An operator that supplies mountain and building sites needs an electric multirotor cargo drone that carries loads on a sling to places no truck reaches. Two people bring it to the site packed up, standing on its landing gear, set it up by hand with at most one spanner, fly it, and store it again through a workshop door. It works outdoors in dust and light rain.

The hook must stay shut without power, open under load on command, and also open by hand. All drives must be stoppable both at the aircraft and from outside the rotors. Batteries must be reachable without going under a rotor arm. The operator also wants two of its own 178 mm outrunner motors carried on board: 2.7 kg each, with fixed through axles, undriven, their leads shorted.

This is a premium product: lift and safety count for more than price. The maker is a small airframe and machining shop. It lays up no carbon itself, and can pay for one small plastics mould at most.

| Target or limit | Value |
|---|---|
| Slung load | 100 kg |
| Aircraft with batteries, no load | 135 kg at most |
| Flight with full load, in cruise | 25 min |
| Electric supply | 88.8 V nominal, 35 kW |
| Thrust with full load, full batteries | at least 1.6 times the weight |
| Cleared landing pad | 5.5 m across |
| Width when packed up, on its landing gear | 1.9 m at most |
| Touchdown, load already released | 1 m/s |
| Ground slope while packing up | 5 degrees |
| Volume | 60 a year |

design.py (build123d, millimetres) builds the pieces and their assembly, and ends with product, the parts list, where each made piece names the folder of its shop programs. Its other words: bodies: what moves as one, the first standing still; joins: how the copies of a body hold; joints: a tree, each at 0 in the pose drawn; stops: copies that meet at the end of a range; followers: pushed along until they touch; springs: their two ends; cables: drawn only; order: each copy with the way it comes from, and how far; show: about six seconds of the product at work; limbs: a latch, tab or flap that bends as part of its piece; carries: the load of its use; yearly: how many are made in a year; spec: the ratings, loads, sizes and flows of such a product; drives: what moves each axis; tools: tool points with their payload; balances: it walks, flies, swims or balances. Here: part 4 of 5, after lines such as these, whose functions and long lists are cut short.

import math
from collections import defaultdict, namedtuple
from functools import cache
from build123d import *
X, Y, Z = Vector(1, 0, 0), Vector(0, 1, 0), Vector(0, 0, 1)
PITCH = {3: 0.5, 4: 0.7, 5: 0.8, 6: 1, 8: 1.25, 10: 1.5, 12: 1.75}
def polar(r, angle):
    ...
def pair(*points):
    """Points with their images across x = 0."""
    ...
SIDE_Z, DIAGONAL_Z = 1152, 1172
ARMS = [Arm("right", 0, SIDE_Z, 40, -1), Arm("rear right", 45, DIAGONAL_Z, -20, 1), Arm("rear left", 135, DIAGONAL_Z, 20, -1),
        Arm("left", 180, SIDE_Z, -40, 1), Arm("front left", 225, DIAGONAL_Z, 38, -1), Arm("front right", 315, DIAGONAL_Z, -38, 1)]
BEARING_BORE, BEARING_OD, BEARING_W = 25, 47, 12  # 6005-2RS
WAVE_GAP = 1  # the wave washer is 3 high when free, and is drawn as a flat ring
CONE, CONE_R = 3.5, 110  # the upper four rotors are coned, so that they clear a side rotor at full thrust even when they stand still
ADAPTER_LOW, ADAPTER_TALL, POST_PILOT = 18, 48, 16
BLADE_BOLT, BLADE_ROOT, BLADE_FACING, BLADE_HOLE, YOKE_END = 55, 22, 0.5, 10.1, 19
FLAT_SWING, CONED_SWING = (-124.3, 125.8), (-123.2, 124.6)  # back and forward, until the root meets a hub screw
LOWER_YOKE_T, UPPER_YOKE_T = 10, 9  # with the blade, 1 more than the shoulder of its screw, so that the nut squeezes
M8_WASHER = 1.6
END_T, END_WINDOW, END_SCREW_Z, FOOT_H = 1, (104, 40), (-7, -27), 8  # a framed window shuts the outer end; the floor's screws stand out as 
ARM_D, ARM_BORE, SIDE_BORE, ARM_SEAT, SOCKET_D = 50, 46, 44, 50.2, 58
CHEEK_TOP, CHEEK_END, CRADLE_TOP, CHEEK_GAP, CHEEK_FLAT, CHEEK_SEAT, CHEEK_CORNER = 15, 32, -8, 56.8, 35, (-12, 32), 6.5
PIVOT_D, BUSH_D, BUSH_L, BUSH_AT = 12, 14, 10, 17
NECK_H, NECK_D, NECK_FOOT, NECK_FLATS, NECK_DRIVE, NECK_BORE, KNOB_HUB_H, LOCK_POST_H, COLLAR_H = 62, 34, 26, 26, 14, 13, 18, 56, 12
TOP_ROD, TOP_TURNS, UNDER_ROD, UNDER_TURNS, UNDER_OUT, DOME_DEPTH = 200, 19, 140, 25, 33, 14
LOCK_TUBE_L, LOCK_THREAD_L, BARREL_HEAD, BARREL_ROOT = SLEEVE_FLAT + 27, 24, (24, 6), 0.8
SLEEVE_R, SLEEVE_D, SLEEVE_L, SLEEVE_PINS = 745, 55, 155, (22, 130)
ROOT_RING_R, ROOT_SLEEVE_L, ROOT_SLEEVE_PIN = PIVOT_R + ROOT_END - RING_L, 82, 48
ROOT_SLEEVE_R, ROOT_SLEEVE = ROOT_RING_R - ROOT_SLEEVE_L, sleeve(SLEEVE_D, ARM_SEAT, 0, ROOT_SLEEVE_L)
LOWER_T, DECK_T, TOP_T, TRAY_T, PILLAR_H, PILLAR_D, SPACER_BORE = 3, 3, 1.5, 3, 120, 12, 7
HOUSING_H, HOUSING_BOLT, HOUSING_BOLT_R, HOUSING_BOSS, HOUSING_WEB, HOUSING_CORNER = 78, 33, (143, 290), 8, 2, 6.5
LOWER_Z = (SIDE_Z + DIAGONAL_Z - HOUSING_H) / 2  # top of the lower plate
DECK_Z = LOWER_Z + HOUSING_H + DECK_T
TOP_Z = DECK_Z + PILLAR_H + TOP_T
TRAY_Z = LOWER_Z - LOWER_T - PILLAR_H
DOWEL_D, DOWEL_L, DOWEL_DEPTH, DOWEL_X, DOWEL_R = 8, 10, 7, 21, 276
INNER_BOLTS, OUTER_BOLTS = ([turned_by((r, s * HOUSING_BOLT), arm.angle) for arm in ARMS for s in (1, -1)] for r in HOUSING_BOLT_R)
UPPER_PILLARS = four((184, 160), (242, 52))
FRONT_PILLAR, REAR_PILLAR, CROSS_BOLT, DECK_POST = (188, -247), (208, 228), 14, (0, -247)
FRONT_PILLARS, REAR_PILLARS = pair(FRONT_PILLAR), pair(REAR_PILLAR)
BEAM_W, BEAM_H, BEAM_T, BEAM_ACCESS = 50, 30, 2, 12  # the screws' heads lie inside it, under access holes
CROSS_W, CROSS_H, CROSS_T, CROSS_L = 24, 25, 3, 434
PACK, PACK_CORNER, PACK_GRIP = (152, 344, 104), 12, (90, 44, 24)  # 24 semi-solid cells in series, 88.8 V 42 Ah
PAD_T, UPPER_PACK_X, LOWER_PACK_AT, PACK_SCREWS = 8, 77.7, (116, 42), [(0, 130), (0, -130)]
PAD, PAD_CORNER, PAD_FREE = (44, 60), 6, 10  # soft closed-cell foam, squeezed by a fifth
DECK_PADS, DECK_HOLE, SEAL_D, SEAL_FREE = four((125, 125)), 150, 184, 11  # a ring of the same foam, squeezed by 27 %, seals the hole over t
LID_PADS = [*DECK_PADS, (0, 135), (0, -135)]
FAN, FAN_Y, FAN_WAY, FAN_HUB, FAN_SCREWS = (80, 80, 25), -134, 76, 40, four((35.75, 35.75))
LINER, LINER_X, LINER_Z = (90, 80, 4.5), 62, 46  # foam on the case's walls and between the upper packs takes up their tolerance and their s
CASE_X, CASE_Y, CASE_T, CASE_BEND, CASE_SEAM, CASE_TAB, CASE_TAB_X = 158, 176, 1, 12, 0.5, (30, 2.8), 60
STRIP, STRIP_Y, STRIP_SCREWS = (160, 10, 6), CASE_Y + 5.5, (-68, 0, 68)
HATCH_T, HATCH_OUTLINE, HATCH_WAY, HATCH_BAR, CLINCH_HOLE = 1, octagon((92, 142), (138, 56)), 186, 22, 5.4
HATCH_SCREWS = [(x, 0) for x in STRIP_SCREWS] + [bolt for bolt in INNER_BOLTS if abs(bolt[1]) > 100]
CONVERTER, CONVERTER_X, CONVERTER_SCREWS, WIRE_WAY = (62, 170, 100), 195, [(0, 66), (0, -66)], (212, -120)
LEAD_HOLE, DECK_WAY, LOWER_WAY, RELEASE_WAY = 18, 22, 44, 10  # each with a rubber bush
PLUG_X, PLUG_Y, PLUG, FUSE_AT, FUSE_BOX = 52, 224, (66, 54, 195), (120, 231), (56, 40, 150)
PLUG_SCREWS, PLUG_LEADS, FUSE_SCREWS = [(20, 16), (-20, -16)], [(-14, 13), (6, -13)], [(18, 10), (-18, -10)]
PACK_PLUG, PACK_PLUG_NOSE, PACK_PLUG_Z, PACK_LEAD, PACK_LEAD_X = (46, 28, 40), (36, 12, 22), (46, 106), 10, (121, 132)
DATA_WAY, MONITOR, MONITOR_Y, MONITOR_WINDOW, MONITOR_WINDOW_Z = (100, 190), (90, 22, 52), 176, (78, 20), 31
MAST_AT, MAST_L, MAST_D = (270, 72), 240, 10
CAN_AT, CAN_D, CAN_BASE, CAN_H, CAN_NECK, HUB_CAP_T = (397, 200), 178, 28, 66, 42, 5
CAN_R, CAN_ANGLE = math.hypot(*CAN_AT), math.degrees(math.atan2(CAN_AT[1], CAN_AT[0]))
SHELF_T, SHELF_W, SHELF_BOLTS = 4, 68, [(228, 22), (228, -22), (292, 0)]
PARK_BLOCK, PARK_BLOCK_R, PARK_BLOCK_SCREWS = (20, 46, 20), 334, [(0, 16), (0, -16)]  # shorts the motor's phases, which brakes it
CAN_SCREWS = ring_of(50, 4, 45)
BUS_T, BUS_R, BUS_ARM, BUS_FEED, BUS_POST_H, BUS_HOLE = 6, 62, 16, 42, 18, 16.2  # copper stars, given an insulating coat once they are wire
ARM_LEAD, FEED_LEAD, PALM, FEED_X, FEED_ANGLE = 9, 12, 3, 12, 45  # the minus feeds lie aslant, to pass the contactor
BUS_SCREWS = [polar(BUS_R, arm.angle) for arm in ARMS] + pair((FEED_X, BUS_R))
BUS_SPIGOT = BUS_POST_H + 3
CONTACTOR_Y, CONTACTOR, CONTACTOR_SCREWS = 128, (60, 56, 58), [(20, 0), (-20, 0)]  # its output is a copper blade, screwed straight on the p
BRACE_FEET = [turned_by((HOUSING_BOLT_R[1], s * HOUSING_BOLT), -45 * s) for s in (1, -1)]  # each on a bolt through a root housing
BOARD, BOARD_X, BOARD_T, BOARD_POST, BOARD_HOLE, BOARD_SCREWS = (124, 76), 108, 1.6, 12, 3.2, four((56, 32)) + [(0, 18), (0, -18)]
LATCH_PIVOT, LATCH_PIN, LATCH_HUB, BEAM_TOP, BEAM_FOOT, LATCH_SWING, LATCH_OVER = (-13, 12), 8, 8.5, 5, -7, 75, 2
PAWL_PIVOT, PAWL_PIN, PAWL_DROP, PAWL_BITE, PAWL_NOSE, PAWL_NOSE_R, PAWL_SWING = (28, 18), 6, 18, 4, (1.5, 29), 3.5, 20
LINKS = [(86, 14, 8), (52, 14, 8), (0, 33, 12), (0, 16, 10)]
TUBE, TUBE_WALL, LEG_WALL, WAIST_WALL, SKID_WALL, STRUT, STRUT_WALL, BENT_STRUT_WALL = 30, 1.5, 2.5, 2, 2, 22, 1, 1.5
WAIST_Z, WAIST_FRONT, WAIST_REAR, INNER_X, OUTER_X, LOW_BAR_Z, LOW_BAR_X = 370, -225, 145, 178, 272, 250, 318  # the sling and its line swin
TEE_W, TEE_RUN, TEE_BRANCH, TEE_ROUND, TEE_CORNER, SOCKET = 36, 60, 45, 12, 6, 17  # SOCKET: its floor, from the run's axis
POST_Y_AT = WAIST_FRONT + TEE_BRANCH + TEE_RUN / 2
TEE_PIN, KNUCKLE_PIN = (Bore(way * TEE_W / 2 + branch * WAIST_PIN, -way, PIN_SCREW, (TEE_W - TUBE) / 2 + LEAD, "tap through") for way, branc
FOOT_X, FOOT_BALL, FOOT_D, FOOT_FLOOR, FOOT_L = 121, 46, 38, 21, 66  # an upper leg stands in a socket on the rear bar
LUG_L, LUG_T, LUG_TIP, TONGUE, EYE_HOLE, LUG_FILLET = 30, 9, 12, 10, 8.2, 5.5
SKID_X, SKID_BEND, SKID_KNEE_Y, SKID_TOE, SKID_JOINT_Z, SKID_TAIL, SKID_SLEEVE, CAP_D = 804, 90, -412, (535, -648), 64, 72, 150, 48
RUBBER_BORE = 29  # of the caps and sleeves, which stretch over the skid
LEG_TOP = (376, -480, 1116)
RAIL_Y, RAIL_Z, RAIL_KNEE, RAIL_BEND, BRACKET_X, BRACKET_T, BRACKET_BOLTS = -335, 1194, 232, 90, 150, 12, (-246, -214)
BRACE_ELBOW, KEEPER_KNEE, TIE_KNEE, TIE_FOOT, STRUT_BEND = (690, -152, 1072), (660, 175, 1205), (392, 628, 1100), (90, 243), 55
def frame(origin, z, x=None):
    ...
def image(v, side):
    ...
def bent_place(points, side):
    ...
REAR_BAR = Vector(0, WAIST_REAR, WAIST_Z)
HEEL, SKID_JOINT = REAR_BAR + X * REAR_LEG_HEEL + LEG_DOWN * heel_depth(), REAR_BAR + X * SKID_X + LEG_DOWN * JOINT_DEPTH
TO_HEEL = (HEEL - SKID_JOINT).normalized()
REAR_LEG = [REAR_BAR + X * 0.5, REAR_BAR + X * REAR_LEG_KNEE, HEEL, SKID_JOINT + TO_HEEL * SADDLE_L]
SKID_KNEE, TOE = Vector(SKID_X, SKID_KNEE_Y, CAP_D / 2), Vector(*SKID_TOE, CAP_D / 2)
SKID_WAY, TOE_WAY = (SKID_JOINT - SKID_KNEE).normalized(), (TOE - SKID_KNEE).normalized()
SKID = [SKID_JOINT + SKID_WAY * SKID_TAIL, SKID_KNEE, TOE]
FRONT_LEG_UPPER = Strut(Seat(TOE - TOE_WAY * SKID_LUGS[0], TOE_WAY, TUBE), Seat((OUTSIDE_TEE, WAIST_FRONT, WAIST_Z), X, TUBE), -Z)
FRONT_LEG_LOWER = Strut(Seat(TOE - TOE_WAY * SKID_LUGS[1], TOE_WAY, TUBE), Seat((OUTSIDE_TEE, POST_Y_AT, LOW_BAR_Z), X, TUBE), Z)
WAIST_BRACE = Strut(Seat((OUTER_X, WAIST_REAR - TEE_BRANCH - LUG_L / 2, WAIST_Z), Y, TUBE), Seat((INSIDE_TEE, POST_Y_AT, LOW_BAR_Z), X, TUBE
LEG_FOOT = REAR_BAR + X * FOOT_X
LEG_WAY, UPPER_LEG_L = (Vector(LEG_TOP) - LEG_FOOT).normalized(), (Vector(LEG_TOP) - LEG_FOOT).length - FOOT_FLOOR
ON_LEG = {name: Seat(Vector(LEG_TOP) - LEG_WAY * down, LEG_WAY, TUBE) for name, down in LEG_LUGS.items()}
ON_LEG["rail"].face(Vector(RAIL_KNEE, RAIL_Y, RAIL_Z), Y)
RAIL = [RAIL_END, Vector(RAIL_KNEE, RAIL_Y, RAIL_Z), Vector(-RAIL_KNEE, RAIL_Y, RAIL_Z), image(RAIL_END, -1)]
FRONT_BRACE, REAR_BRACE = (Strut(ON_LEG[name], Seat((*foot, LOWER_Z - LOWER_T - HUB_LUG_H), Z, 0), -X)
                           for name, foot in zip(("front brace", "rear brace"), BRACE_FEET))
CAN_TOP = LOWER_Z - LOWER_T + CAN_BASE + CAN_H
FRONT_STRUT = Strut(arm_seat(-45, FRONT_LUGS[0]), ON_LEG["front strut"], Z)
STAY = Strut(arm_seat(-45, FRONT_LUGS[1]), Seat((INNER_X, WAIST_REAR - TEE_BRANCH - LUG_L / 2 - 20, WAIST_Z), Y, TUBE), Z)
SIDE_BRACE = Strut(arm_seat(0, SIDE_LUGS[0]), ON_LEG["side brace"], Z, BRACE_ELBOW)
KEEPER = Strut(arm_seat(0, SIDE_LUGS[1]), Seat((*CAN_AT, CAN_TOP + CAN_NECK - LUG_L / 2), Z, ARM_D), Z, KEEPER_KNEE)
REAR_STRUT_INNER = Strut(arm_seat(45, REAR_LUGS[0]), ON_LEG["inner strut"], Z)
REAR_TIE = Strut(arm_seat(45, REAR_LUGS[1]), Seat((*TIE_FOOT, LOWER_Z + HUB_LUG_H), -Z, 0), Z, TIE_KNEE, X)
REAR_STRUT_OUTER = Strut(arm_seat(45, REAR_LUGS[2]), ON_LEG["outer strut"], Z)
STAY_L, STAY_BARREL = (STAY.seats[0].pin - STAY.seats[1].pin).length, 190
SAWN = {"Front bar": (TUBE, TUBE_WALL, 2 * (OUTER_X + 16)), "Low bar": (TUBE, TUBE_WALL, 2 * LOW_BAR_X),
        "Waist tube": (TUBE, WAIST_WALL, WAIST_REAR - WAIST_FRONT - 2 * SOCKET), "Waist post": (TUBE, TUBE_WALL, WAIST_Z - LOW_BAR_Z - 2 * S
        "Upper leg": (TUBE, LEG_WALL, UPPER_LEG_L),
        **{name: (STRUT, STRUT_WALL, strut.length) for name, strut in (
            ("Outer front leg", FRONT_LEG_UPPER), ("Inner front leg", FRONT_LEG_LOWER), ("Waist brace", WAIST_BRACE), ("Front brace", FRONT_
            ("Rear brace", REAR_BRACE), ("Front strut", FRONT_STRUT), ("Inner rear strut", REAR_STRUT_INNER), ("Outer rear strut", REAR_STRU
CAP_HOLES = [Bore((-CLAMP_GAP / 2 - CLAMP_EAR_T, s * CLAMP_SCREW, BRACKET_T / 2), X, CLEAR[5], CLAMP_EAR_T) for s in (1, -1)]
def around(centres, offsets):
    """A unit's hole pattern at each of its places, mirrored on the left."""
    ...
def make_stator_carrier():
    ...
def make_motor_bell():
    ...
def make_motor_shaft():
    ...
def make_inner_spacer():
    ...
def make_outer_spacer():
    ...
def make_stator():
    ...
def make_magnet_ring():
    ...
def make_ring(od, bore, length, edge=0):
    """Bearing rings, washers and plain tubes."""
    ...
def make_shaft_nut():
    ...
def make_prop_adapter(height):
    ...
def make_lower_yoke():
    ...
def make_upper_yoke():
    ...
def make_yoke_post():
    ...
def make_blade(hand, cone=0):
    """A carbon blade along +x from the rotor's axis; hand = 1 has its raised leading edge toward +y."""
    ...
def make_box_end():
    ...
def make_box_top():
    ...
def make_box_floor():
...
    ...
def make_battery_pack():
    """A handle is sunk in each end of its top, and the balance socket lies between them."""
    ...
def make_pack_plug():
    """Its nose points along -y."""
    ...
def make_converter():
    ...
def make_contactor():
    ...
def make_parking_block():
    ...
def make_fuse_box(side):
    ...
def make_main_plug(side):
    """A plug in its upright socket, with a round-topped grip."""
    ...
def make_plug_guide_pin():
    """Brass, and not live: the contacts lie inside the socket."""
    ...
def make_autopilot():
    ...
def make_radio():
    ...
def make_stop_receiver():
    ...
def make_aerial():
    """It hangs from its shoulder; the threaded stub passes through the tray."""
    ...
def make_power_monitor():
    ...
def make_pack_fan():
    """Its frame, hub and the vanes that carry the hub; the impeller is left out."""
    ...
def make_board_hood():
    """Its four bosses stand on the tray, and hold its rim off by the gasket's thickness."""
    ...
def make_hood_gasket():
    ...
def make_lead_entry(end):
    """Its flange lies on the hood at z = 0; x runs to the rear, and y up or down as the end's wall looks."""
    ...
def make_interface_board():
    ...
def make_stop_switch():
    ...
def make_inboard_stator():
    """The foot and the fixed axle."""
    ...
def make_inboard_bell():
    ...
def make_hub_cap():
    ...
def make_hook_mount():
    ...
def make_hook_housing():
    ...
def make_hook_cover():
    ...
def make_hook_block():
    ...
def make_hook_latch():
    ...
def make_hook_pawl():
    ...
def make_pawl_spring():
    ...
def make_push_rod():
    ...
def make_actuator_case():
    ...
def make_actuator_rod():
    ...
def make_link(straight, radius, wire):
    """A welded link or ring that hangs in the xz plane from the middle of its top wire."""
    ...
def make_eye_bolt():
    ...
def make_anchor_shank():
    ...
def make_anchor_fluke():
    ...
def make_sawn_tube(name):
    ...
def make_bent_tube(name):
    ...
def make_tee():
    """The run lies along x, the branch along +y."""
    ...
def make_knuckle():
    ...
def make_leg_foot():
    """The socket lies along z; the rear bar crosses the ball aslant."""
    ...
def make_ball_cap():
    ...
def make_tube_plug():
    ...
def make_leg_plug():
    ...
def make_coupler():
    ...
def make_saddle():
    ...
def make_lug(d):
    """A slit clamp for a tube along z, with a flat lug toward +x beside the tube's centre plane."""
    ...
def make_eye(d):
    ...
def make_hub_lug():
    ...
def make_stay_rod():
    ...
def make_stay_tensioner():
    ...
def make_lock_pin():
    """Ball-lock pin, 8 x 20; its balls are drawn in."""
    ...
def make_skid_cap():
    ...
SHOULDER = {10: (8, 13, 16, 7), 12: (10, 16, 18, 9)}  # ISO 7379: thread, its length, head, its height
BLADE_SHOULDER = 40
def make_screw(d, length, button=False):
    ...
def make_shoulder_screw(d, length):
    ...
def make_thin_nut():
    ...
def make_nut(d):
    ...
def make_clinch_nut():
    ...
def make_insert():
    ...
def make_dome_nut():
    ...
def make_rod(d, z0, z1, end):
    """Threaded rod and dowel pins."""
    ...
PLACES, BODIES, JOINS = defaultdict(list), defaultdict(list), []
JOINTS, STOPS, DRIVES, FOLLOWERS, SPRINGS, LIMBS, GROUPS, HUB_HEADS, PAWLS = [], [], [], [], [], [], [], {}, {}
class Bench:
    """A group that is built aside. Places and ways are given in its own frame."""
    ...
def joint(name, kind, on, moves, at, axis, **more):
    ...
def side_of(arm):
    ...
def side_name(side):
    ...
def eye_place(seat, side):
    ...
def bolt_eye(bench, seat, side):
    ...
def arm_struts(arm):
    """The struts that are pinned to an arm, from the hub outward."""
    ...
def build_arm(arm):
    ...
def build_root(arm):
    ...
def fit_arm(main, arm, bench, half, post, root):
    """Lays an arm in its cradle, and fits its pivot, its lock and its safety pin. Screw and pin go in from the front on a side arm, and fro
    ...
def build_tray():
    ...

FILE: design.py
def build_deck():
    deck, under, fuse_boxes = Bench("deck"), DECK_Z - DECK_T, {}
    sheet = deck.put("Deck", Pos(0, 0, under))
    deck.put("Lead bush", *[Pos(x, y, under) for x, y in plug_lead_holes()], way=-Z, on=sheet)
    deck.put("Deck wire bush", *[Pos(x, y, under) for x, y in pair(WIRE_WAY)], way=-Z, on=sheet)
    deck.put("Data lead bush", *[Pos(x, y, under) for x, y in pair(DATA_WAY)], way=-Z, on=sheet)
    deck.put("Pack fan", frame((0, FAN_Y, under), -Z, X))
    deck.screws("Button screw M4x8", around([(0, FAN_Y)], FAN_SCREWS), DECK_Z)
    deck.put("Pillar", *[Pos(x, y, DECK_Z) for x, y in UPPER_PILLARS])
    deck.screws("Button screw M6x16", UPPER_PILLARS, under, -Z)
    deck.put("Converter", *[Pos(x, y, DECK_Z) for x, y in pair((CONVERTER_X, 0))])
    for side in (1, -1):
        word = side_name(side).capitalize()
        pins = [deck.copy("Plug guide pin", Pos(side * PLUG_X + s * (PLUG[0] / 2 - 3.9), PLUG_Y - 14, DECK_Z + PLUG[2] - 70)) for s in (1, -1)]
        plug = deck.copy(f"{word} main plug", Pos(side * PLUG_X, PLUG_Y, DECK_Z))
        deck.step([plug, *pins], Z, 150)
        JOINS.extend([pin, plug, "glue"] for pin in pins)  # the disconnect is sold with its guide pins fixed in it
        fuse_boxes[side] = deck.put(f"{word} fuse box", Pos(side * FUSE_AT[0], FUSE_AT[1], DECK_Z))
    deck.screws("Cap screw M4x12", around(pair((PLUG_X, PLUG_Y)), PLUG_SCREWS) + around(pair(FUSE_AT), FUSE_SCREWS)
                + around(pair((CONVERTER_X, 0)), CONVERTER_SCREWS), under, -Z)
    return deck, sheet, fuse_boxes


def build_mast(foot):
    mast = Bench("mast", Pos(*MAST_AT, DECK_Z))
    rod = mast.put("Mast", Pos(0, 0, 20), on=foot)
    head = mast.put("Mast head", Pos(0, 0, MAST_L - 4), on=rod)
    mast.put("Antenna", Pos(0, 0, MAST_L + 32), on=head)
    return mast


def hub_lug_places(*struts):
    feet = [strut.seats[1] for strut in struts]
    return [frame(image(seat.centre, side), seat.axis, image(seat.normal, side).cross(seat.axis)) for seat in feet for side in (1, -1)]

def build_hub():
    hub, under = Bench("hub"), LOWER_Z - LOWER_T
    lower = hub.put("Lower plate", Pos(0, 0, under))
    hub.put("Lower wire bush", *[Pos(x, y, under) for x, y in pair(WIRE_WAY)], way=-Z, on=lower)
    hub.put("Pillar", *[Pos(x, y, TRAY_Z) for x, y in REAR_PILLARS], way=-Z)
    hub.screws("Cap screw M6x16", REAR_PILLARS, LOWER_Z)
    hub.put("Hub lug", *hub_lug_places(REAR_TIE), way=Z)
    hub.screws("Cap screw M8x16", pair(TIE_FOOT), under, -Z)
    z = LOWER_Z
    for pole in ("plus", "minus"):
        hub.put("Bus post", Pos(0, 0, z))
        hub.put("Bus star", Pos(0, 0, z + BUS_POST_H))
        z += BUS_POST_H + BUS_T
        hub.put("Arm cable lug", *[Pos(*polar(BUS_R, arm.angle), z) * Rot(0, 0, arm.angle) for arm in ARMS])
        if pole == "plus":
            hub.put("Contactor", Pos(0, CONTACTOR_Y, LOWER_Z))
            hub.put("Power monitor", Pos(0, MONITOR_Y, LOWER_Z))
            hub.screws("Cap screw M4x12", around([(0, CONTACTOR_Y), (0, MONITOR_Y)], CONTACTOR_SCREWS), under, -Z)
        else:
            hub.put("Feed cable lug", *[Pos(s * FEED_X, BUS_R, z) * Rot(0, 0, 90 + s * (FEED_ANGLE - 90)) for s in (1, -1)])
        hub.screws("Button screw M6x10", BUS_SCREWS, z + PALM)
    hub.put("Bus post", Pos(0, 0, z))
    hub.screws("Washer M8", [(0, 0)], z + BUS_SPIGOT)
    hub.screws("Cap screw M8x90", [(0, 0)], z + BUS_SPIGOT + M8_WASHER)
    hub.screws("Lock nut M8", [(0, 0)], under, -Z)
    for side in (1, -1):
        at = Rot(0, 0, 90 + side * (CAN_ANGLE - 90))
        shelf = Bench(f"{side_name(side)} shelf", at)
        shelf.put("Motor shelf", Pos(0, 0, under - SHELF_T))
        bell = f"{side_name(side)} inboard bell"
        motor = shelf.copy("Inboard stator", Pos(CAN_R, 0, under))
        shelf.step([motor, shelf.copy("Inboard bell", Pos(CAN_R, 0, under), bell)], Z, 150)
        joint(bell, "hinge", "frame", bell, (side * CAN_AT[0], CAN_AT[1], under), Z)
        shelf.screws("Cap screw M6x16", [(CAN_R + x, y) for x, y in CAN_SCREWS], under - SHELF_T, -Z)
        shelf.put("Parking block", Pos(PARK_BLOCK_R, 0, under))
        shelf.screws("Cap screw M4x12", around([(PARK_BLOCK_R, 0)], PARK_BLOCK_SCREWS), under - SHELF_T, -Z)
        shelf.lug(KEEPER.seats[1], side, motor, Z, piece="Black arm lug")
        shelf.put("Hub cap", Pos(CAN_R, 0, CAN_TOP + CAN_NECK))
        shelf.screws("Cap screw M8x20", [(CAN_R, 0)], CAN_TOP + CAN_NECK + HUB_CAP_T)
        hub.take(shelf, image(Vector(*polar(1, CAN_ANGLE)), side))
    hub.screws("Cap screw M6x16", shelf_bolts(), LOWER_Z)
    hub.screws("Lock nut M6", shelf_bolts(), under - SHELF_T, -Z)
    roots = {}
    for arm in ARMS:
        root, roots[arm] = build_root(arm)
        hub.take(root)
    hub.put("Rail bracket", *[frame((x - BRACKET_T / 2, 0, LOWER_Z), X, Y) for x in (BRACKET_X, -BRACKET_X)], way=Z)
    hub.put("Deck spacer", *[Pos(x, y, LOWER_Z) for x, y in [*FRONT_PILLARS, DECK_POST]])
    deck, sheet, fuse_boxes = build_deck()
    foot = deck.put("Mast foot", Pos(*MAST_AT, DECK_Z))
    deck.screws("Button screw M6x16", [MAST_AT], DECK_Z - DECK_T, -Z)
    hub.take(deck)
    for z, way, screw in ((DECK_Z, Z, "Cap screw M6x16"), (under, -Z, "Button screw M6x16")):
        hub.screws("Button screw M8x16", INNER_BOLTS, z, way, 250)
        hub.screws(screw, bracket_bolts(), z, way, 250)
    hub.put("Beam pillar", *[Pos(x, y, TRAY_Z + BEAM_H + CROSS_T) for x, y in FRONT_PILLARS], way=-Z)
    hub.screws("Cap screw M6x100", [*FRONT_PILLARS, DECK_POST], DECK_Z)
    hub.screws("Lock nut M6", [DECK_POST], under, -Z)
    hub.put("Hub lug", *hub_lug_places(FRONT_BRACE, REAR_BRACE), way=-Z)
    hub.screws("Cap screw M8x100", pair(*BRACE_FEET), DECK_Z, travel=250)
    plain = [bolt for bolt in OUTER_BOLTS if min(math.dist(bolt, foot) for foot in pair(*BRACE_FEET)) > 1]
    hub.screws("Cap screw M8x100", plain, under, -Z, 250)
    hub.screws("Lock nut M8", plain, DECK_Z, travel=250)
    hub.take(build_tray(), -Z)
    hub.screws("Cap screw M6x50", FRONT_PILLARS, TRAY_Z - TRAY_T, -Z)
    hub.screws("Cap screw M6x20", REAR_PILLARS, TRAY_Z - TRAY_T - CROSS_T, -Z)
    hub.put("Pack pad", *[Pos(x, y, DECK_Z) for x, y in DECK_PADS], on=sheet)
    hub.put("Deck seal", Pos(0, 0, DECK_Z), on=sheet)
    z = DECK_Z + LINER_Z
    for side in (1, -1):
        wall = hub.put(f"{side_name(side).capitalize()} case wall", Pos(0, 0, DECK_Z) * Rot(0, 0, 90 - 90 * side))
        hub.put("Pack liner", frame((side * (CASE_X - CASE_T), 0, z), X * -side, Y), *[frame((side * LINER_X, s * (CASE_Y - CASE_T), z), Y * -s, X) for s in (1, -1)], way=Z, on=wall)
    pack = hub.put("Battery pack", Pos(UPPER_PACK_X, 0, DECK_Z + PAD_T))
    hub.put("Pack liner", frame((UPPER_PACK_X - PACK[0] / 2, 0, z), -X, Y), way=Z, on=pack)
    hub.put("Battery pack", Pos(-UPPER_PACK_X, 0, DECK_Z + PAD_T))
    lid = Bench("lid")
    top = lid.put("Top plate", Pos(0, 0, TOP_Z - TOP_T))
    lid.put("Clinch nut M4", *[frame((x, y, TOP_Z - TOP_T), -Z) for x, y in HATCH_SCREWS], on=top, by="press")
    lid.put("Lid strip", *[Pos(0, s * STRIP_Y, TOP_Z - TOP_T - STRIP[2]) for s in (1, -1)], way=-Z)
    lid.screws("Button screw M4x8", strip_screws(), TOP_Z)
    lid.put("Pack pad", *[Pos(x, y, TOP_Z - TOP_T - PAD_FREE) for x, y in LID_PADS], way=-Z, on=top)
    lid.put("Hatch", Pos(0, 0, TOP_Z))
    lid.screws("Button screw M4x6", HATCH_SCREWS, TOP_Z + HATCH_T)
    hub.take(lid)
    hub.screws("Cap screw M6x16", UPPER_PILLARS, TOP_Z)
    hub.take(build_mast(foot))
    return hub, roots, fuse_boxes


def fit_tee(bench, at, branch, face, way, tube):
    """face: the side on which its screw stands."""
    place = frame(at, face, branch.cross(face))
    return bench.put("Tee", place, way=way, on=tube), place


def build_ladder(side):
    """An inner waist tube with its tees and its post."""
    ladder, x = Bench(f"{side_name(side)} ladder"), side * INNER_X
    tube = ladder.put("Waist tube", frame((x, WAIST_FRONT + SOCKET, WAIST_Z), Y, Z))
    ladder.lug(STAY.seats[1], side, tube, Y)
    upper, upper_place = fit_tee(ladder, (x, POST_Y_AT, WAIST_Z), -Z, X * -side, -Y, tube)
    fitted = [fit_tee(ladder, (x, y, WAIST_Z), Y * s, Z, Y * -s, tube) for y, s in ((WAIST_FRONT, 1), (WAIST_REAR, -1))]
    post = ladder.put("Waist post", frame((x, POST_Y_AT, LOW_BAR_Z + SOCKET), Z, Y), way=-Z, on=upper)
    fitted.append(fit_tee(ladder, (x, POST_Y_AT, LOW_BAR_Z), Z, -Y, -Z, post))
    tees, places = map(list, zip(*fitted))
    for place in (upper_place, *places):
        ladder.pins(place, [TEE_PIN])
    way = image(LEG_WAY, side)
    tees.append(ladder.put("Leg foot", frame(image(LEG_FOOT, side), way, (X * side).cross(way)), way=X * -side))
    return ladder, tees


def build_gear(side):
    """A skid, TIG welded to its saddle."""
    gear = Bench(f"{side_name(side)} gear")
    skid = gear.put("Skid", bent_place(SKID, side))
    to_heel, tail, toe = (image(v, side) for v in (TO_HEEL, SKID_WAY, TOE_WAY))
    saddle = gear.put("Saddle", frame(image(SKID_JOINT, side), to_heel, tail.cross(to_heel)), on=skid, by="weld")
    gear.put("Skid sleeve", frame(image(SKID_KNEE + SKID_WAY * SKID_SLEEVE, side), tail), on=skid, by="press")
    gear.steps[-1] = {"put": gear.steps[-1]["put"], "along": skid}
    for strut in (FRONT_LEG_UPPER, FRONT_LEG_LOWER):
        gear.lug(strut.seats[0], side, skid, toe)
    for end, way in ((SKID[0], tail), (TOE, toe)):
        gear.put("Skid cap", frame(image(end, side), way), on=skid, by="press")
    return gear, gear.put("Rear leg", bent_place(REAR_LEG, side), way=to_heel, on=saddle)


def fit_strut(main, piece, strut, side):
    """Bonds the eyes on a strut, lays it on its two lugs, and bolts the ends that stay on the frame."""
    bench = Bench(f"{side_name(side)} {piece.lower()}")
    if strut is STAY:
        rod, barrel = (eye_place(seat, side) for seat in strut.seats)
        bench.step([bench.copy("Stay", rod), bench.copy("Stay lock nut", barrel * Pos(0, 0, STAY_BARREL)), bench.copy("Stay tensioner", barrel)], Z, 0)
    else:
        tube = bench.put(piece, bent_place(strut.points, side) if strut.knee else frame(image(strut.points[0], side), image(strut.seats[0].way, side)))
        for seat in strut.seats:
            bench.put("Strut eye", eye_place(seat, side), way=image(-seat.way, side), on=tube)
    bolted = [seat for seat in strut.seats if seat.d != ARM_D or seat.axis == Z]
    main.take(bench, image(-sum((seat.normal for seat in bolted), Vector()).normalized(), side), 40)
    for seat in bolted:
        bolt_eye(main, seat, side)


def build_aircraft():
    main, feet = Bench("aircraft"), {}
    for side in (1, -1):
        way = X * side
        ladder, (front_tee, rear_tee, low_tee, feet[side]) = build_ladder(side)
        main.take(ladder, way, 400)
        if side > 0:
            front = main.put("Front bar", frame((-SAWN["Front bar"][2] / 2, WAIST_FRONT, WAIST_Z), X), way=-X, travel=700)
            low = main.put("Low bar", frame((-LOW_BAR_X, POST_Y_AT, LOW_BAR_Z), X), way=-X, travel=700)
        for strut, bar in ((FRONT_LEG_UPPER, front), (FRONT_LEG_LOWER, low)):
            main.lug(strut.seats[1], side, bar, way)
        outer = Bench(f"{side_name(side)} waist side")
        tube = outer.put("Waist tube", frame((side * OUTER_X, WAIST_FRONT + SOCKET, WAIST_Z), Y, Z))
        outer.lug(WAIST_BRACE.seats[0], side, tube, Y)
        ends = [frame((side * OUTER_X, y, WAIST_Z), Y * s, Z) for y, s in ((WAIST_FRONT, 1), (WAIST_REAR, -1))]
        knuckles = [outer.put("Knuckle", end, way=-Plane(end).z_dir, on=tube) for end in ends]
        outer.put("Button screw M4x6", *[end * frame(KNUCKLE_PIN.at, X) for end in ends], travel=20)
        main.take(outer, way)
        gear, leg = build_gear(side)
        main.take(gear, way, 400)
        main.put("Tube plug", frame((side * SAWN["Front bar"][2] / 2, WAIST_FRONT, WAIST_Z), way), on=front)
        main.put("Ball cap", frame((side * (LOW_BAR_X - 4), POST_Y_AT, LOW_BAR_Z), -way), way=way, on=low)
        if side > 0:
            coupler = main.put("Coupler", frame(REAR_BAR, X), way=-X)
            for s in (1, -1):
                main.lug(WAIST_BRACE.seats[1], s, low, -X, 500)
        JOINS.extend([a, b, "glue"] for a, b in ((front_tee, front), (knuckles[0], front), (low_tee, low), (rear_tee, leg), (knuckles[1], leg), (feet[side], leg), (coupler, leg)))
    for side in (1, -1):
        for piece, strut in (("Waist brace", WAIST_BRACE), ("Inner front leg", FRONT_LEG_LOWER), ("Outer front leg", FRONT_LEG_UPPER)):
            fit_strut(main, piece, strut, side)
        leg, way = Bench(f"{side_name(side)} upper leg"), image(LEG_WAY, side)
        tube = leg.put("Upper leg", frame(image(LEG_FOOT, side) + way * FOOT_FLOOR, way))
        for seat in list(ON_LEG.values())[::-1]:
            leg.lug(seat, side, tube, way, 300)
        leg.put("Leg plug", frame(image(Vector(LEG_TOP), side), way), on=tube)
        main.take(leg, way, 100)
        JOINS.append([tube, feet[side], "glue"])

    hub, roots, fuse_boxes = build_hub()
    main.take(hub, Z, 800)
    rail = Bench("rail")
    tube = rail.put("Front rail", bent_place(RAIL, 1))
    for side in (1, -1):
        rail.put("Tube eye", eye_place(ON_LEG["rail"], side), way=image(-ON_LEG["rail"].way, side), on=tube)
    main.take(rail)
    main.by_path(Y * -3.5, Vector(0, -200, 135))
    caps = [frame((x - BRACKET_T / 2, RAIL_Y, RAIL_Z), X, Y) for x in (BRACKET_X, -BRACKET_X)]
    main.put("Rail cap", *caps, way=-Y, on=tube, by="clamp")
    main.put("Cap screw M5x16", *[cap * frame(hole.at, -X) for cap in caps for hole in CAP_HOLES])
    for side in (1, -1):
        bolt_eye(main, ON_LEG["rail"], side)
        for piece, strut in (("Front brace", FRONT_BRACE), ("Rear brace", REAR_BRACE), ("Stay", STAY), ("Front strut", FRONT_STRUT), ("Side brace", SIDE_BRACE),
                             ("Inner rear strut", REAR_STRUT_INNER), ("Outer rear strut", REAR_STRUT_OUTER), ("Rear tie", REAR_TIE), ("Keeper", KEEPER)):
            fit_strut(main, piece, strut, side)

    arms = {arm: build_arm(arm) for arm in ARMS}
    for arm, (bench, half, post, _) in arms.items():
        fit_arm(main, arm, bench, half, post, roots[arm])
    for arm, (bench, _, _, blade_seat) in arms.items():
        for name, strut in arm_struts(arm).items():
            pin, normal = (image(v, side_of(arm)) for v in (strut.seats[0].pin, strut.seats[0].normal))
            body = f"{arm.name} {name} pin"
            main.put("Lock pin", frame(pin + normal * (TONGUE / 2 + LUG_T), normal), travel=30, body=body)
            joint(body, "slide", bench.body, body, pin, normal, range=[0, 30], loose=True)  # its balls hold it until its button is pressed
        rotor, top = f"{arm.name} rotor", BLADE_ROOT + UPPER_YOKE_T
        seats = [blade_seat * Rot(0, 0, 180 * k) for k in range(2)]
        shape, swing = ("", FLAT_SWING) if arm.z == SIDE_Z else ("coned ", CONED_SWING)
        kind = shape + ("anticlockwise blade" if arm.hand > 0 else "clockwise blade")
        blades = [main.put(kind.capitalize(), at * Pos(0, 0, BLADE_ROOT / 2), body=f"{arm.name} blade {k + 1}") for k, at in enumerate(seats)]
        yoke = main.put("Upper yoke", blade_seat * Pos(0, 0, BLADE_ROOT), body=rotor)
        for k, (at, blade) in enumerate(zip(seats, blades)):  # each blade folds on its bolt, which squeezes it between the yokes
            body = f"{arm.name} blade {k + 1}"
            joint(body, "hinge", rotor, body, (at * Pos(BLADE_BOLT, 0, 0)).position, Z * arm.hand, range=swing, holds_by=[yoke, blade])
            STOPS.extend({"joint": body, "at": angle, "between": [blade, HUB_HEADS[rotor][2 * k - (angle * arm.hand < 0)]]} for angle in swing)
        main.put("Cap screw M6x16", blade_seat * Pos(0, 0, top), body=rotor)
        for at in seats:
            washer = at * frame((BLADE_BOLT, 0, -LOWER_YOKE_T), -Z, Y)
            main.put("Washer M8", washer, way=Plane(at).x_dir, body=rotor)
            main.put("Lock nut M8", washer * Pos(0, 0, M8_WASHER), way=Plane(at).x_dir, body=rotor)
        main.put("Blade screw", *[blade_seat * Pos(x, 0, top) for x in (BLADE_BOLT, -BLADE_BOLT)], body=rotor)
    main.put("Battery pack", *[Pos(x, y, TRAY_Z) for x, y in pair(LOWER_PACK_AT)], way=Y, travel=400)
    main.screws("Cap screw M6x14", around(pair(LOWER_PACK_AT), PACK_SCREWS), TRAY_Z - TRAY_T, -Z, 40)
    for side, box in fuse_boxes.items():
        main.put("Pack plug", *[Pos(side * FUSE_AT[0], FUSE_AT[1] + FUSE_BOX[1] / 2, DECK_Z + z) for z in PACK_PLUG_Z], way=Y, travel=40, on=box, by="press")
    return GROUPS + main.steps


ORDER = build_aircraft()

if __name__ == "__main__":
    assembly = Compound(children=[
        *[at * make_stator_carrier() for at in PLACES["Stator carrier"]],  # Stator carrier
        *[at * make_motor_bell() for at in PLACES["Motor bell"]],  # Motor bell
        *[at * make_motor_shaft() for at in PLACES["Motor shaft"]],  # Motor shaft
        *[at * make_inner_spacer() for at in PLACES["Inner spacer"]],  # Inner spacer
        *[at * make_outer_spacer() for at in PLACES["Outer spacer"]],  # Outer spacer
        *[at * make_prop_adapter(ADAPTER_LOW) for at in PLACES["Low prop adapter"]],  # Low prop adapter
        *[at * make_prop_adapter(ADAPTER_TALL) for at in PLACES["Tall prop adapter"]],  # Tall prop adapter
        *[at * make_lower_yoke() for at in PLACES["Lower yoke"]],  # Lower yoke
        *[at * make_upper_yoke() for at in PLACES["Upper yoke"]],  # Upper yoke
        *[at * make_yoke_post() for at in PLACES["Yoke post"]],  # Yoke post
        *[at * make_box_top() for at in PLACES["Box top"]],  # Box top
        *[at * make_box_floor() for at in PLACES["Box floor"]],  # Box floor
        *[at * make_box_side() for at in PLACES["Box side"]],  # Box side
        *[at * make_box_end() for at in PLACES["Box end"]],  # Box end
        *[at * make_spacer_tube(FOOT_H) for at in PLACES["Box foot"]],  # Box foot
        *[at * make_box_post() for at in PLACES["Box post"]],  # Box post
        *[at * make_end_block() for at in PLACES["End block"]],  # End block
        *[at * make_tip_sleeve() for at in PLACES["Tip sleeve"]],  # Tip sleeve
        *[at * make_fold_root() for at in PLACES["Fold root"]],  # Fold root
        *[at * make_fold_root() for at in PLACES["Silver fold root"]],  # Silver fold root
        *[at * make_fold_sleeve() for at in PLACES["Fold sleeve"]],  # Fold sleeve
        *[at * make_fold_sleeve() for at in PLACES["Silver fold sleeve"]],  # Silver fold sleeve
        *[at * make_lock_neck() for at in PLACES["Lock neck"]],  # Lock neck
        *[at * make_knob_hub() for at in PLACES["Knob hub"]],  # Knob hub
        *[at * make_lock_post() for at in PLACES["Lock post"]],  # Lock post
        *[at * make_lock_knob() for at in PLACES["Lock knob"]],  # Lock knob
        *[at * make_lock_collar() for at in PLACES["Lock collar"]],  # Lock collar
        *[at * make_lock_pawl() for at in PLACES["Lock pawl"]],  # Lock pawl
        *[at * make_pawl_block() for at in PLACES["Pawl block"]],  # Pawl block
        *[at * make_arm_barrel() for at in PLACES["Arm barrel"]],  # Arm barrel
        *[at * make_barrel_strap() for at in PLACES["Barrel strap"]],  # Barrel strap
        *[at * make_arm_sleeve() for at in PLACES["Arm sleeve"]],  # Arm sleeve
        *[at * make_root_sleeve() for at in PLACES["Root sleeve"]],  # Root sleeve
        *[at * make_spacer_ring() for at in PLACES["Spacer ring"]],  # Spacer ring
        *[at * make_end_ring() for at in PLACES["End ring"]],  # End ring
        *[at * make_lug(ARM_D) for at in PLACES["Arm lug"]],  # Arm lug
        *[at * make_lug(ARM_D) for at in PLACES["Black arm lug"]],  # Black arm lug
        *[at * make_deck() for at in PLACES["Deck"]],  # Deck
        *[at * make_lower_plate() for at in PLACES["Lower plate"]],  # Lower plate
        *[at * make_top_plate() for at in PLACES["Top plate"]],  # Top plate
        *[at * make_hatch() for at in PLACES["Hatch"]],  # Hatch
        *[at * make_lid_strip() for at in PLACES["Lid strip"]],  # Lid strip
        *[at * make_tray() for at in PLACES["Tray"]],  # Tray
        *[at * make_motor_shelf() for at in PLACES["Motor shelf"]],  # Motor shelf
        *[at * make_hub_cap() for at in PLACES["Hub cap"]],  # Hub cap
        *[at * make_root_housing() for at in PLACES["Root housing"]],  # Root housing
        *[at * make_pillar(PILLAR_H) for at in PLACES["Pillar"]],  # Pillar
        *[at * make_pillar(PILLAR_H - BEAM_H - CROSS_T) for at in PLACES["Beam pillar"]],  # Beam pillar
        *[at * make_spacer_tube(BEAM_H) for at in PLACES["Beam spacer"]],  # Beam spacer
        *[at * make_spacer_tube(HOUSING_H) for at in PLACES["Deck spacer"]],  # Deck spacer
        *[at * make_hook_beam() for at in PLACES["Hook beam"]],  # Hook beam
        *[at * make_cross_beam() for at in PLACES["Cross beam"]],  # Cross beam
        *[at * make_case_wall(1) for at in PLACES["Right case wall"]],  # Right case wall
        *[at * make_case_wall(-1) for at in PLACES["Left case wall"]],  # Left case wall
        *[at * make_pack_pad() for at in PLACES["Pack pad"]],  # Pack pad
        *[at * make_deck_seal() for at in PLACES["Deck seal"]],  # Deck seal
        *[at * make_pack_liner() for at in PLACES["Pack liner"]],  # Pack liner
        *[at * make_autopilot_damper() for at in PLACES["Autopilot damper"]],  # Autopilot damper
        *[at * make_bus_star() for at in PLACES["Bus star"]],  # Bus star
        *[at * make_bus_post() for at in PLACES["Bus post"]],  # Bus post
        *[at * make_rail_bracket() for at in PLACES["Rail bracket"]],  # Rail bracket
        *[at * make_rail_cap() for at in PLACES["Rail cap"]],  # Rail cap
        *[at * make_hub_lug() for at in PLACES["Hub lug"]],  # Hub lug
        *[at * make_mast_foot() for at in PLACES["Mast foot"]],  # Mast foot
        *[at * make_mast_head() for at in PLACES["Mast head"]],  # Mast head
        *[at * make_interface_board() for at in PLACES["Interface board"]],  # Interface board
        *[at * make_board_hood() for at in PLACES["Board hood"]],  # Board hood
        *[at * make_hood_gasket() for at in PLACES["Hood gasket"]],  # Hood gasket
        *[at * make_hook_mount() for at in PLACES["Hook mount"]],  # Hook mount
        *[at * make_hook_housing() for at in PLACES["Hook housing"]],  # Hook housing
        *[at * make_hook_cover() for at in PLACES["Hook cover"]],  # Hook cover
        *[at * make_hook_block() for at in PLACES["Hook block"]],  # Hook block
        *[at * make_hook_latch() for at in PLACES["Hook latch"]],  # Hook latch
        *[at * make_hook_pawl() for at in PLACES["Hook pawl"]],  # Hook pawl
        *[at * make_pawl_spring() for at in PLACES["Pawl spring"]],  # Pawl spring
        *[at * make_push_rod() for at in PLACES["Push rod"]],  # Push rod
        *[at * make_anchor_shank() for at in PLACES["Anchor shank"]],  # Anchor shank
        *[at * make_anchor_fluke() for at in PLACES["Anchor fluke"]],  # Anchor fluke
        *[at * make_sawn_tube("Front bar") for at in PLACES["Front bar"]],  # Front bar
        *[at * make_sawn_tube("Low bar") for at in PLACES["Low bar"]],  # Low bar
        *[at * make_sawn_tube("Waist tube") for at in PLACES["Waist tube"]],  # Waist tube
        *[at * make_sawn_tube("Waist post") for at in PLACES["Waist post"]],  # Waist post
        *[at * make_sawn_tube("Upper leg") for at in PLACES["Upper leg"]],  # Upper leg
        *[at * make_sawn_tube("Outer front leg") for at in PLACES["Outer front leg"]],  # Outer front leg
        *[at * make_sawn_tube("Inner front leg") for at in PLACES["Inner front leg"]],  # Inner front leg
        *[at * make_sawn_tube("Waist brace") for at in PLACES["Waist brace"]],  # Waist brace
        *[at * make_sawn_tube("Front brace") for at in PLACES["Front brace"]],  # Front brace
        *[at * make_sawn_tube("Rear brace") for at in PLACES["Rear brace"]],  # Rear brace
        *[at * make_sawn_tube("Front strut") for at in PLACES["Front strut"]],  # Front strut
        *[at * make_sawn_tube("Inner rear strut") for at in PLACES["Inner rear strut"]],  # Inner rear strut
        *[at * make_sawn_tube("Outer rear strut") for at in PLACES["Outer rear strut"]],  # Outer rear strut
        *[at * make_bent_tube("Rear leg") for at in PLACES["Rear leg"]],  # Rear leg
        *[at * make_bent_tube("Skid") for at in PLACES["Skid"]],  # Skid
        *[at * make_bent_tube("Front rail") for at in PLACES["Front rail"]],  # Front rail
        *[at * make_bent_tube("Side brace") for at in PLACES["Side brace"]],  # Side brace
        *[at * make_bent_tube("Keeper") for at in PLACES["Keeper"]],  # Keeper
        *[at * make_bent_tube("Rear tie") for at in PLACES["Rear tie"]],  # Rear tie
        *[at * make_tee() for at in PLACES["Tee"]],  # Tee
        *[at * make_knuckle() for at in PLACES["Knuckle"]],  # Knuckle
        *[at * make_leg_foot() for at in PLACES["Leg foot"]],  # Leg foot
        *[at * make_ball_cap() for at in PLACES["Ball cap"]],  # Ball cap
        *[at * make_tube_plug() for at in PLACES["Tube plug"]],  # Tube plug
        *[at * make_leg_plug() for at in PLACES["Leg plug"]],  # Leg plug
        *[at * make_coupler() for at in PLACES["Coupler"]],  # Coupler
        *[at * make_saddle() for at in PLACES["Saddle"]],  # Saddle
        *[at * make_lug(TUBE) for at in PLACES["Tube lug"]],  # Tube lug
        *[at * make_eye(STRUT) for at in PLACES["Strut eye"]],  # Strut eye
        *[at * make_eye(TUBE) for at in PLACES["Tube eye"]],  # Tube eye

        *[at * make_stator() for at in PLACES["Stator"]],  # Stator
        *[at * make_magnet_ring() for at in PLACES["Magnet ring"]],  # Magnet ring
        *[at * make_ring(BEARING_OD, 32.5, BEARING_W, 0.3) for at in PLACES["Bearing outer ring"]],  # Bearing outer ring
        *[at * make_ring(32, BEARING_BORE, BEARING_W, 0.3) for at in PLACES["Bearing inner ring"]],  # Bearing inner ring
        *[at * make_ring(46.5, 40, WAVE_GAP) for at in PLACES["Wave washer"]],  # Wave washer
        *[at * make_shaft_nut() for at in PLACES["Shaft nut"]],  # Shaft nut
        *[at * make_blade(1) for at in PLACES["Anticlockwise blade"]],  # Anticlockwise blade
        *[at * make_blade(-1) for at in PLACES["Clockwise blade"]],  # Clockwise blade
        *[at * make_blade(1, CONE) for at in PLACES["Coned anticlockwise blade"]],  # Coned anticlockwise blade
        *[at * make_blade(-1, CONE) for at in PLACES["Coned clockwise blade"]],  # Coned clockwise blade
        *[at * make_speed_controller() for at in PLACES["Speed controller"]],  # Speed controller
        *[at * make_arm_tube(ARM_BORE, SLEEVE_PINS) for at in PLACES["Arm tube"]],  # Arm tube
        *[at * make_arm_tube(SIDE_BORE) for at in PLACES["Side arm tube"]],  # Side arm tube
        *[at * make_root_tube(ARM_BORE) for at in PLACES["Root tube"]],  # Root tube
        *[at * make_root_tube(ARM_BORE, ROOT_SLEEVE_R + ROOT_SLEEVE_PIN) for at in PLACES["Sleeved root tube"]],  # Sleeved root tube
        *[at * make_root_tube(SIDE_BORE) for at in PLACES["Side root tube"]],  # Side root tube
        *[at * make_rod(DOWEL_D, 0, DOWEL_L, 0.8) for at in PLACES["Root dowel"]],  # Root dowel
        *[at * make_ring(BUSH_D, PIVOT_D + 0.04, BUSH_L, 0.3) for at in PLACES["Pivot bush"]],  # Pivot bush
        *[at * make_shoulder_screw(PIVOT_D, 2 * CHEEK_FLAT) for at in PLACES["Pivot screw"]],  # Pivot screw
        *[at * make_shoulder_screw(10, BLADE_SHOULDER) for at in PLACES["Blade screw"]],  # Blade screw
        *[at * make_rod(12, -TOP_ROD, 0, 0.6) for at in PLACES["Top lock rod"]],  # Top lock rod
        *[at * make_rod(12, -UNDER_ROD, 0, 0.6) for at in PLACES["Under lock rod"]],  # Under lock rod
        *[at * make_dome_nut() for at in PLACES["Dome nut M12"]],  # Dome nut M12
        *[at * make_dome_nut() for at in PLACES["Left-hand dome nut M12"]],  # Left-hand dome nut M12
        *[at * make_lock_pin() for at in PLACES["Lock pin"]],  # Lock pin
        *[at * make_safety_pin() for at in PLACES["Safety pin"]],  # Safety pin
        *[at * make_stay_rod() for at in PLACES["Stay"]],  # Stay
        *[at * make_thin_nut() for at in PLACES["Stay lock nut"]],  # Stay lock nut
        *[at * make_stay_tensioner() for at in PLACES["Stay tensioner"]],  # Stay tensioner
        *[at * make_battery_pack() for at in PLACES["Battery pack"]],  # Battery pack
        *[at * make_pack_plug() for at in PLACES["Pack plug"]],  # Pack plug
        *[at * make_converter() for at in PLACES["Converter"]],  # Converter
        *[at * make_pack_fan() for at in PLACES["Pack fan"]],  # Pack fan
        *[at * make_contactor() for at in PLACES["Contactor"]],  # Contactor
        *[at * make_power_monitor() for at in PLACES["Power monitor"]],  # Power monitor
        *[at * make_main_plug(1) for at in PLACES["Right main plug"]],  # Right main plug
        *[at * make_main_plug(-1) for at in PLACES["Left main plug"]],  # Left main plug
        *[at * make_fuse_box(1) for at in PLACES["Right fuse box"]],  # Right fuse box
        *[at * make_fuse_box(-1) for at in PLACES["Left fuse box"]],  # Left fuse box
        *[at * make_plug_guide_pin() for at in PLACES["Plug guide pin"]],  # Plug guide pin
        *[at * make_autopilot() for at in PLACES["Autopilot"]],  # Autopilot
        *[at * make_radio() for at in PLACES["Radio"]],  # Radio
        *[at * make_stop_receiver() for at in PLACES["Stop receiver"]],  # Stop receiver
        *[at * make_aerial() for at in PLACES["Aerial"]],  # Aerial
        *[at * make_thin_nut() for at in PLACES["Aerial nut"]],  # Aerial nut
        *[at * make_stop_switch() for at in PLACES["Stop switch"]],  # Stop switch
        *[at * make_thin_nut() for at in PLACES["Switch nut"]],  # Switch nut
        *[at * make_ring(MAST_D, 7, MAST_L) for at in PLACES["Mast"]],  # Mast
        *[at * make_antenna() for at in PLACES["Antenna"]],  # Antenna
        *[at * make_inboard_stator() for at in PLACES["Inboard stator"]],  # Inboard stator
        *[at * make_inboard_bell() for at in PLACES["Inboard bell"]],  # Inboard bell
        *[at * make_parking_block() for at in PLACES["Parking block"]],  # Parking block
        *[at * make_actuator_case() for at in PLACES["Release actuator"]],  # Release actuator
        *[at * make_actuator_rod() for at in PLACES["Release rod"]],  # Release rod
        *[at * make_rod(LATCH_PIN, 0, 60, 0.8) for at in PLACES["Latch pin"]],  # Latch pin
        *[at * make_rod(PAWL_PIN, 0, 36, 0.6) for at in PLACES["Hook pin"]],  # Hook pin
        *[at * make_link(*LINKS[0]) for at in PLACES["Long link"]],  # Long link
        *[at * make_link(*LINKS[1]) for at in PLACES["Short link"]],  # Short link
        *[at * make_link(*LINKS[2]) for at in PLACES["Sling ring"]],  # Sling ring
        *[at * make_eye_bolt() for at in PLACES["Sling eye"]],  # Sling eye
        *[at * make_skid_cap() for at in PLACES["Skid cap"]],  # Skid cap
        *[at * make_ring(40, RUBBER_BORE, 40) for at in PLACES["Skid sleeve"]],  # Skid sleeve
        *[at * make_ring(4.2, 3, BOARD_POST) for at in PLACES["Board standoff"]],  # Board standoff
        *[at * make_ring(16, 8.4, M8_WASHER) for at in PLACES["Washer M8"]],  # Washer M8
        *[at * make_clinch_nut() for at in PLACES["Clinch nut M4"]],  # Clinch nut M4
        *[at * make_insert() for at in PLACES["Hood insert"]],  # Hood insert
        *[at * make_cable_lug(ARM_LEAD) for at in PLACES["Arm cable lug"]],  # Arm cable lug
        *[at * make_cable_lug(FEED_LEAD) for at in PLACES["Feed cable lug"]],  # Feed cable lug
        *[at * make_cable_bush(LEAD_HOLE) for at in PLACES["Lead bush"]],  # Lead bush
        *[at * make_cable_bush(DECK_WAY) for at in PLACES["Deck wire bush"]],  # Deck wire bush
        *[at * make_cable_bush(LOWER_WAY) for at in PLACES["Lower wire bush"]],  # Lower wire bush
        *[at * make_cable_bush(RELEASE_WAY) for at in PLACES["Release lead bush"]],  # Release lead bush
        *[at * make_cable_bush(RELEASE_WAY) for at in PLACES["Data lead bush"]],  # Data lead bush
        *[at * make_lead_entry(-1) for at in PLACES["Inner lead entry"]],  # Inner lead entry
        *[at * make_lead_entry(1) for at in PLACES["Outer lead entry"]],  # Outer lead entry
        *[at * make_screw(3, 8) for at in PLACES["Cap screw M3x8"]],  # Cap screw M3x8
        *[at * make_screw(4, 12) for at in PLACES["Cap screw M4x12"]],  # Cap screw M4x12
        *[at * make_screw(5, 16) for at in PLACES["Cap screw M5x16"]],  # Cap screw M5x16
        *[at * make_screw(5, 20) for at in PLACES["Cap screw M5x20"]],  # Cap screw M5x20
        *[at * make_screw(6, 14) for at in PLACES["Cap screw M6x14"]],  # Cap screw M6x14
        *[at * make_screw(6, 16) for at in PLACES["Cap screw M6x16"]],  # Cap screw M6x16
        *[at * make_screw(6, 20) for at in PLACES["Cap screw M6x20"]],  # Cap screw M6x20
        *[at * make_screw(6, 40) for at in PLACES["Cap screw M6x40"]],  # Cap screw M6x40
        *[at * make_screw(6, 50) for at in PLACES["Cap screw M6x50"]],  # Cap screw M6x50
        *[at * make_screw(6, 70) for at in PLACES["Cap screw M6x70"]],  # Cap screw M6x70
        *[at * make_screw(6, 100) for at in PLACES["Cap screw M6x100"]],  # Cap screw M6x100
        *[at * make_screw(8, 16) for at in PLACES["Cap screw M8x16"]],  # Cap screw M8x16
        *[at * make_screw(8, 20) for at in PLACES["Cap screw M8x20"]],  # Cap screw M8x20
        *[at * make_screw(8, 30) for at in PLACES["Cap screw M8x30"]],  # Cap screw M8x30
        *[at * make_screw(8, 90) for at in PLACES["Cap screw M8x90"]],  # Cap screw M8x90
        *[at * make_screw(8, 100) for at in PLACES["Cap screw M8x100"]],  # Cap screw M8x100
        *[at * make_screw(4, 6, True) for at in PLACES["Button screw M4x6"]],  # Button screw M4x6
        *[at * make_screw(4, 8, True) for at in PLACES["Button screw M4x8"]],  # Button screw M4x8
        *[at * make_screw(5, 10, True) for at in PLACES["Button screw M5x10"]],  # Button screw M5x10
        *[at * make_screw(6, 10, True) for at in PLACES["Button screw M6x10"]],  # Button screw M6x10
        *[at * make_screw(6, 16, True) for at in PLACES["Button screw M6x16"]],  # Button screw M6x16
        *[at * make_screw(6, 30, True) for at in PLACES["Button screw M6x30"]],  # Button screw M6x30
        *[at * make_screw(8, 16, True) for at in PLACES["Button screw M8x16"]],  # Button screw M8x16
        *[at * make_nut(6) for at in PLACES["Lock nut M6"]],  # Lock nut M6
        *[at * make_nut(8) for at in PLACES["Lock nut M8"]],  # Lock nut M8
        *[at * make_nut(10) for at in PLACES["Lock nut M10"]],  # Lock nut M10
    ])


def made(material, finish, folder, **more):
    return {"folder": folder, "material": material, "finish": finish, **more}


def bought(name, finish, grams=None, **more):
    return {"bought": name, "finish": finish, **({"grams": grams} if grams else {}), **more}


def thread(d, start, end, male=False, pitch=None):
    return {"male": male, "d": d, "pitch": pitch or PITCH[d], "from": list(start), "to": list(end)}


def shoulder_screw(d, length, finish, grams):
    m, run = SHOULDER[d][:2]
    return bought(f"shoulder screw ISO 7379 {d} x {length}, M{m}", finish, grams, threads=[thread(m, (0, 0, -length), (0, 0, -length - run), True)])


def base_threads(d, centres, shift=0):
    return [thread(d, (x - shift, y, 0), (x - shift, y, 14)) for x, y in centres]


AL, AL7, BLACK, SILVER = "aluminium 6061-T6", "aluminium 7075-T6", "black anodised", "aluminium"
DISCONNECT = "two-pole battery disconnect 120 V 350 A, 600 A peak, touch-proof, anti-spark, with a 5 A fused tap on the load side"
INBOARD = "outrunner motor 178 mm with a fixed through axle, carried undriven"
ACTUATOR = "linear actuator 12 V 3 A, 800 N, 1000 N peak, 10 mm/s, 10 mm stroke, self-locking, with its own driver"
CRMO = "alloy steel 42CrMo4"
PIECES = {
    "Stator carrier": made(AL, BLACK, "stator_carrier"),
    "Motor bell": made(AL, BLACK, "motor_bell"),
    "Motor shaft": made(CRMO, "blackened steel", "motor_shaft"),
    "Inner spacer": made(AL7, SILVER, "inner_spacer"),
    "Outer spacer": made(AL, SILVER, "outer_spacer"),
    "Low prop adapter": made(AL, BLACK, "low_prop_adapter"),
    "Tall prop adapter": made(AL, BLACK, "tall_prop_adapter"),
    "Lower yoke": made(AL7, BLACK, "lower_yoke"),
    "Upper yoke": made(AL7, BLACK, "upper_yoke"),
    "Yoke post": made(AL, SILVER, "yoke_post"),
    "Box top": made(AL, BLACK, "box_top"),
    "Box floor": made(AL, BLACK, "box_floor"),
    "Box side": made(AL, BLACK, "box_side"),
    "Box end": made(AL, BLACK, "box_end"),
    "Box foot": made(AL, BLACK, "box_foot"),
    "Box post": made(AL, BLACK, "box_post"),
    "End block": made(AL, BLACK, "end_block"),
    "Tip sleeve": made(AL, BLACK, "tip_sleeve"),
    "Fold root": made(AL7, BLACK, "fold_root"),
    "Silver fold root": made(AL7, SILVER, "fold_root"),
    "Fold sleeve": made(AL7, BLACK, "fold_sleeve"),
    "Silver fold sleeve": made(AL7, SILVER, "fold_sleeve"),
    "Lock neck": made(AL7, BLACK, "lock_neck"),
    "Knob hub": made(AL7, BLACK, "knob_hub"),
    "Lock post": made(AL7, BLACK, "lock_post", threads=[thread(12, (0, 0, LOCK_POST_H - LOCK_THREAD_L), (0, 0, LOCK_POST_H))]),
    "Lock knob": made("PA6-GF30", "black plastic", "lock_knob"),
    "Lock collar": made("stainless steel 303", "stainless steel", "lock_collar"),
    "Lock pawl": made("stainless spring steel 301", "stainless steel", "lock_pawl"),
    "Pawl block": made(AL, BLACK, "pawl_block"),
    "Arm barrel": made(CRMO, "nickel", "arm_barrel", threads=[thread(12, (0, 0, -LOCK_TUBE_L), (0, 0, LOCK_THREAD_L - LOCK_TUBE_L))]),
    "Barrel strap": made("aluminium 5052-H32", BLACK, "barrel_strap"),
    "Arm sleeve": made(AL, SILVER, "arm_sleeve"),
    "Root sleeve": made(AL, SILVER, "root_sleeve"),
    "Spacer ring": made(AL, SILVER, "spacer_ring"),
    "End ring": made(AL, BLACK, "end_ring"),
    "Arm lug": made(AL7, SILVER, "arm_lug"),
    "Black arm lug": made(AL7, BLACK, "arm_lug"),
    "Deck": made(AL, SILVER, "deck"),
    "Lower plate": made(AL, BLACK, "lower_plate"),
    "Top plate": made(AL, SILVER, "top_plate"),
    "Hatch": made(AL, SILVER, "hatch"),
    "Lid strip": made(AL, BLACK, "lid_strip"),
    "Tray": made(AL, SILVER, "tray"),
    "Motor shelf": made(AL, BLACK, "motor_shelf"),
    "Hub cap": made(AL, BLACK, "hub_cap"),
    "Root housing": made(AL, BLACK, "root_housing"),
    "Pillar": made(AL, SILVER, "pillar"),
    "Beam pillar": made(AL, SILVER, "beam_pillar"),
    "Beam spacer": made(AL, SILVER, "beam_spacer"),
    "Deck spacer": made(AL, SILVER, "deck_spacer"),
    "Hook beam": made(AL, BLACK, "hook_beam"),
    "Cross beam": made(AL, BLACK, "cross_beam"),
    "Right case wall": made("aluminium 5052-H32", "dark grey paint", "right_case_wall"),
    "Left case wall": made("aluminium 5052-H32", "dark grey paint", "left_case_wall"),
    "Pack pad": made("foam", "black foam", "pack_pad"),
    "Deck seal": made("foam", "black foam", "deck_seal"),
    "Pack liner": made("foam", "black foam", "pack_liner"),
    "Autopilot damper": made("foam", "black foam", "autopilot_damper"),
    "Bus star": made("copper", "copper", "bus_star"),
    "Bus post": made("phenolic laminate", "brown plastic", "bus_post"),
    "Rail bracket": made(AL, BLACK, "rail_bracket"),
    "Rail cap": made(AL7, SILVER, "rail_cap"),
    "Hub lug": made(AL7, SILVER, "hub_lug"),
    "Mast foot": made(AL, BLACK, "mast_foot"),
    "Mast head": made(AL, BLACK, "mast_head"),
    "Interface board": made("FR4", "green", "interface_board"),
    "Board hood": made("ASA", "black plastic", "board_hood"),
    "Hood gasket": made("foam", "black foam", "hood_gasket"),
    "Hook mount": made(AL, BLACK, "hook_mount"),
    "Hook housing": made(AL, SILVER, "hook_housing"),
    "Hook cover": made(AL, BLACK, "hook_cover"),
    "Hook block": made(AL7, BLACK, "hook_block"),
    "Hook latch": made("stainless steel 420", "stainless steel", "hook_latch"),
    "Hook pawl": made("stainless steel 420", "stainless steel", "hook_pawl"),
    "Pawl spring": made("stainless steel 304", "stainless steel", "pawl_spring"),
    "Push rod": made(CRMO, "blackened steel", "push_rod"),
    "Anchor shank": made("stainless steel 303", "stainless steel", "anchor_shank"),
    "Anchor fluke": made("stainless steel 304", "stainless steel", "anchor_fluke"),
    "Front bar": made(AL7, SILVER, "front_bar"),
    "Low bar": made(AL7, SILVER, "low_bar"),
    "Waist tube": made(AL7, SILVER, "waist_tube"),
    "Waist post": made(AL7, SILVER, "waist_post"),
    "Upper leg": made(CRMO, "nickel", "upper_leg"),
    "Outer front leg": made(AL7, SILVER, "outer_front_leg"),
    "Inner front leg": made(AL7, SILVER, "inner_front_leg"),
    "Waist brace": made(AL7, SILVER, "waist_brace"),
    "Front brace": made(AL7, SILVER, "front_brace"),
    "Rear brace": made(AL7, SILVER, "rear_brace"),
    "Front strut": made(AL7, SILVER, "front_strut"),
    "Inner rear strut": made(AL7, SILVER, "inner_rear_strut"),
    "Outer rear strut": made(AL7, SILVER, "outer_rear_strut"),
    "Rear leg": made(CRMO, "nickel", "rear_leg"),
    "Skid": made(AL, SILVER, "skid"),
    "Front rail": made(CRMO, "nickel", "front_rail"),
    "Side brace": made(AL, SILVER, "side_brace"),
    "Keeper": made(AL, BLACK, "keeper"),
    "Rear tie": made(AL, SILVER, "rear_tie"),
    "Tee": made(AL, SILVER, "tee"),
    "Knuckle": made(AL, SILVER, "knuckle"),
    "Leg foot": made(AL7, BLACK, "leg_foot"),
    "Ball cap": made(AL, SILVER, "ball_cap"),
    "Tube plug": made(AL, SILVER, "tube_plug"),
    "Leg plug": made(AL, SILVER, "leg_plug"),
    "Coupler": made(AL7, SILVER, "coupler"),
    "Saddle": made(AL, SILVER, "saddle"),
    "Tube lug": made(AL7, SILVER, "tube_lug"),
    "Strut eye": made(AL7, SILVER, "strut_eye"),
    "Tube eye": made(AL7, SILVER, "tube_eye"),
    "Stator": bought("frameless outrunner motor 196 x 26, 36 slots, 42 magnets, 89 V 200 A, 30 rpm/V", "#3a2a20 paint", 1650),
    "Magnet ring": bought("frameless outrunner motor 196 x 26, 36 slots, 42 magnets, 89 V 200 A, 30 rpm/V", "blackened steel", 640),
    "Bearing outer ring": bought("BEARING 6005", "steel"),
    "Bearing inner ring": bought("BEARING 6005", "steel"),
    "Wave washer": bought("wave spring washer for a 47 mm bearing, 3 mm free", "steel", 3),
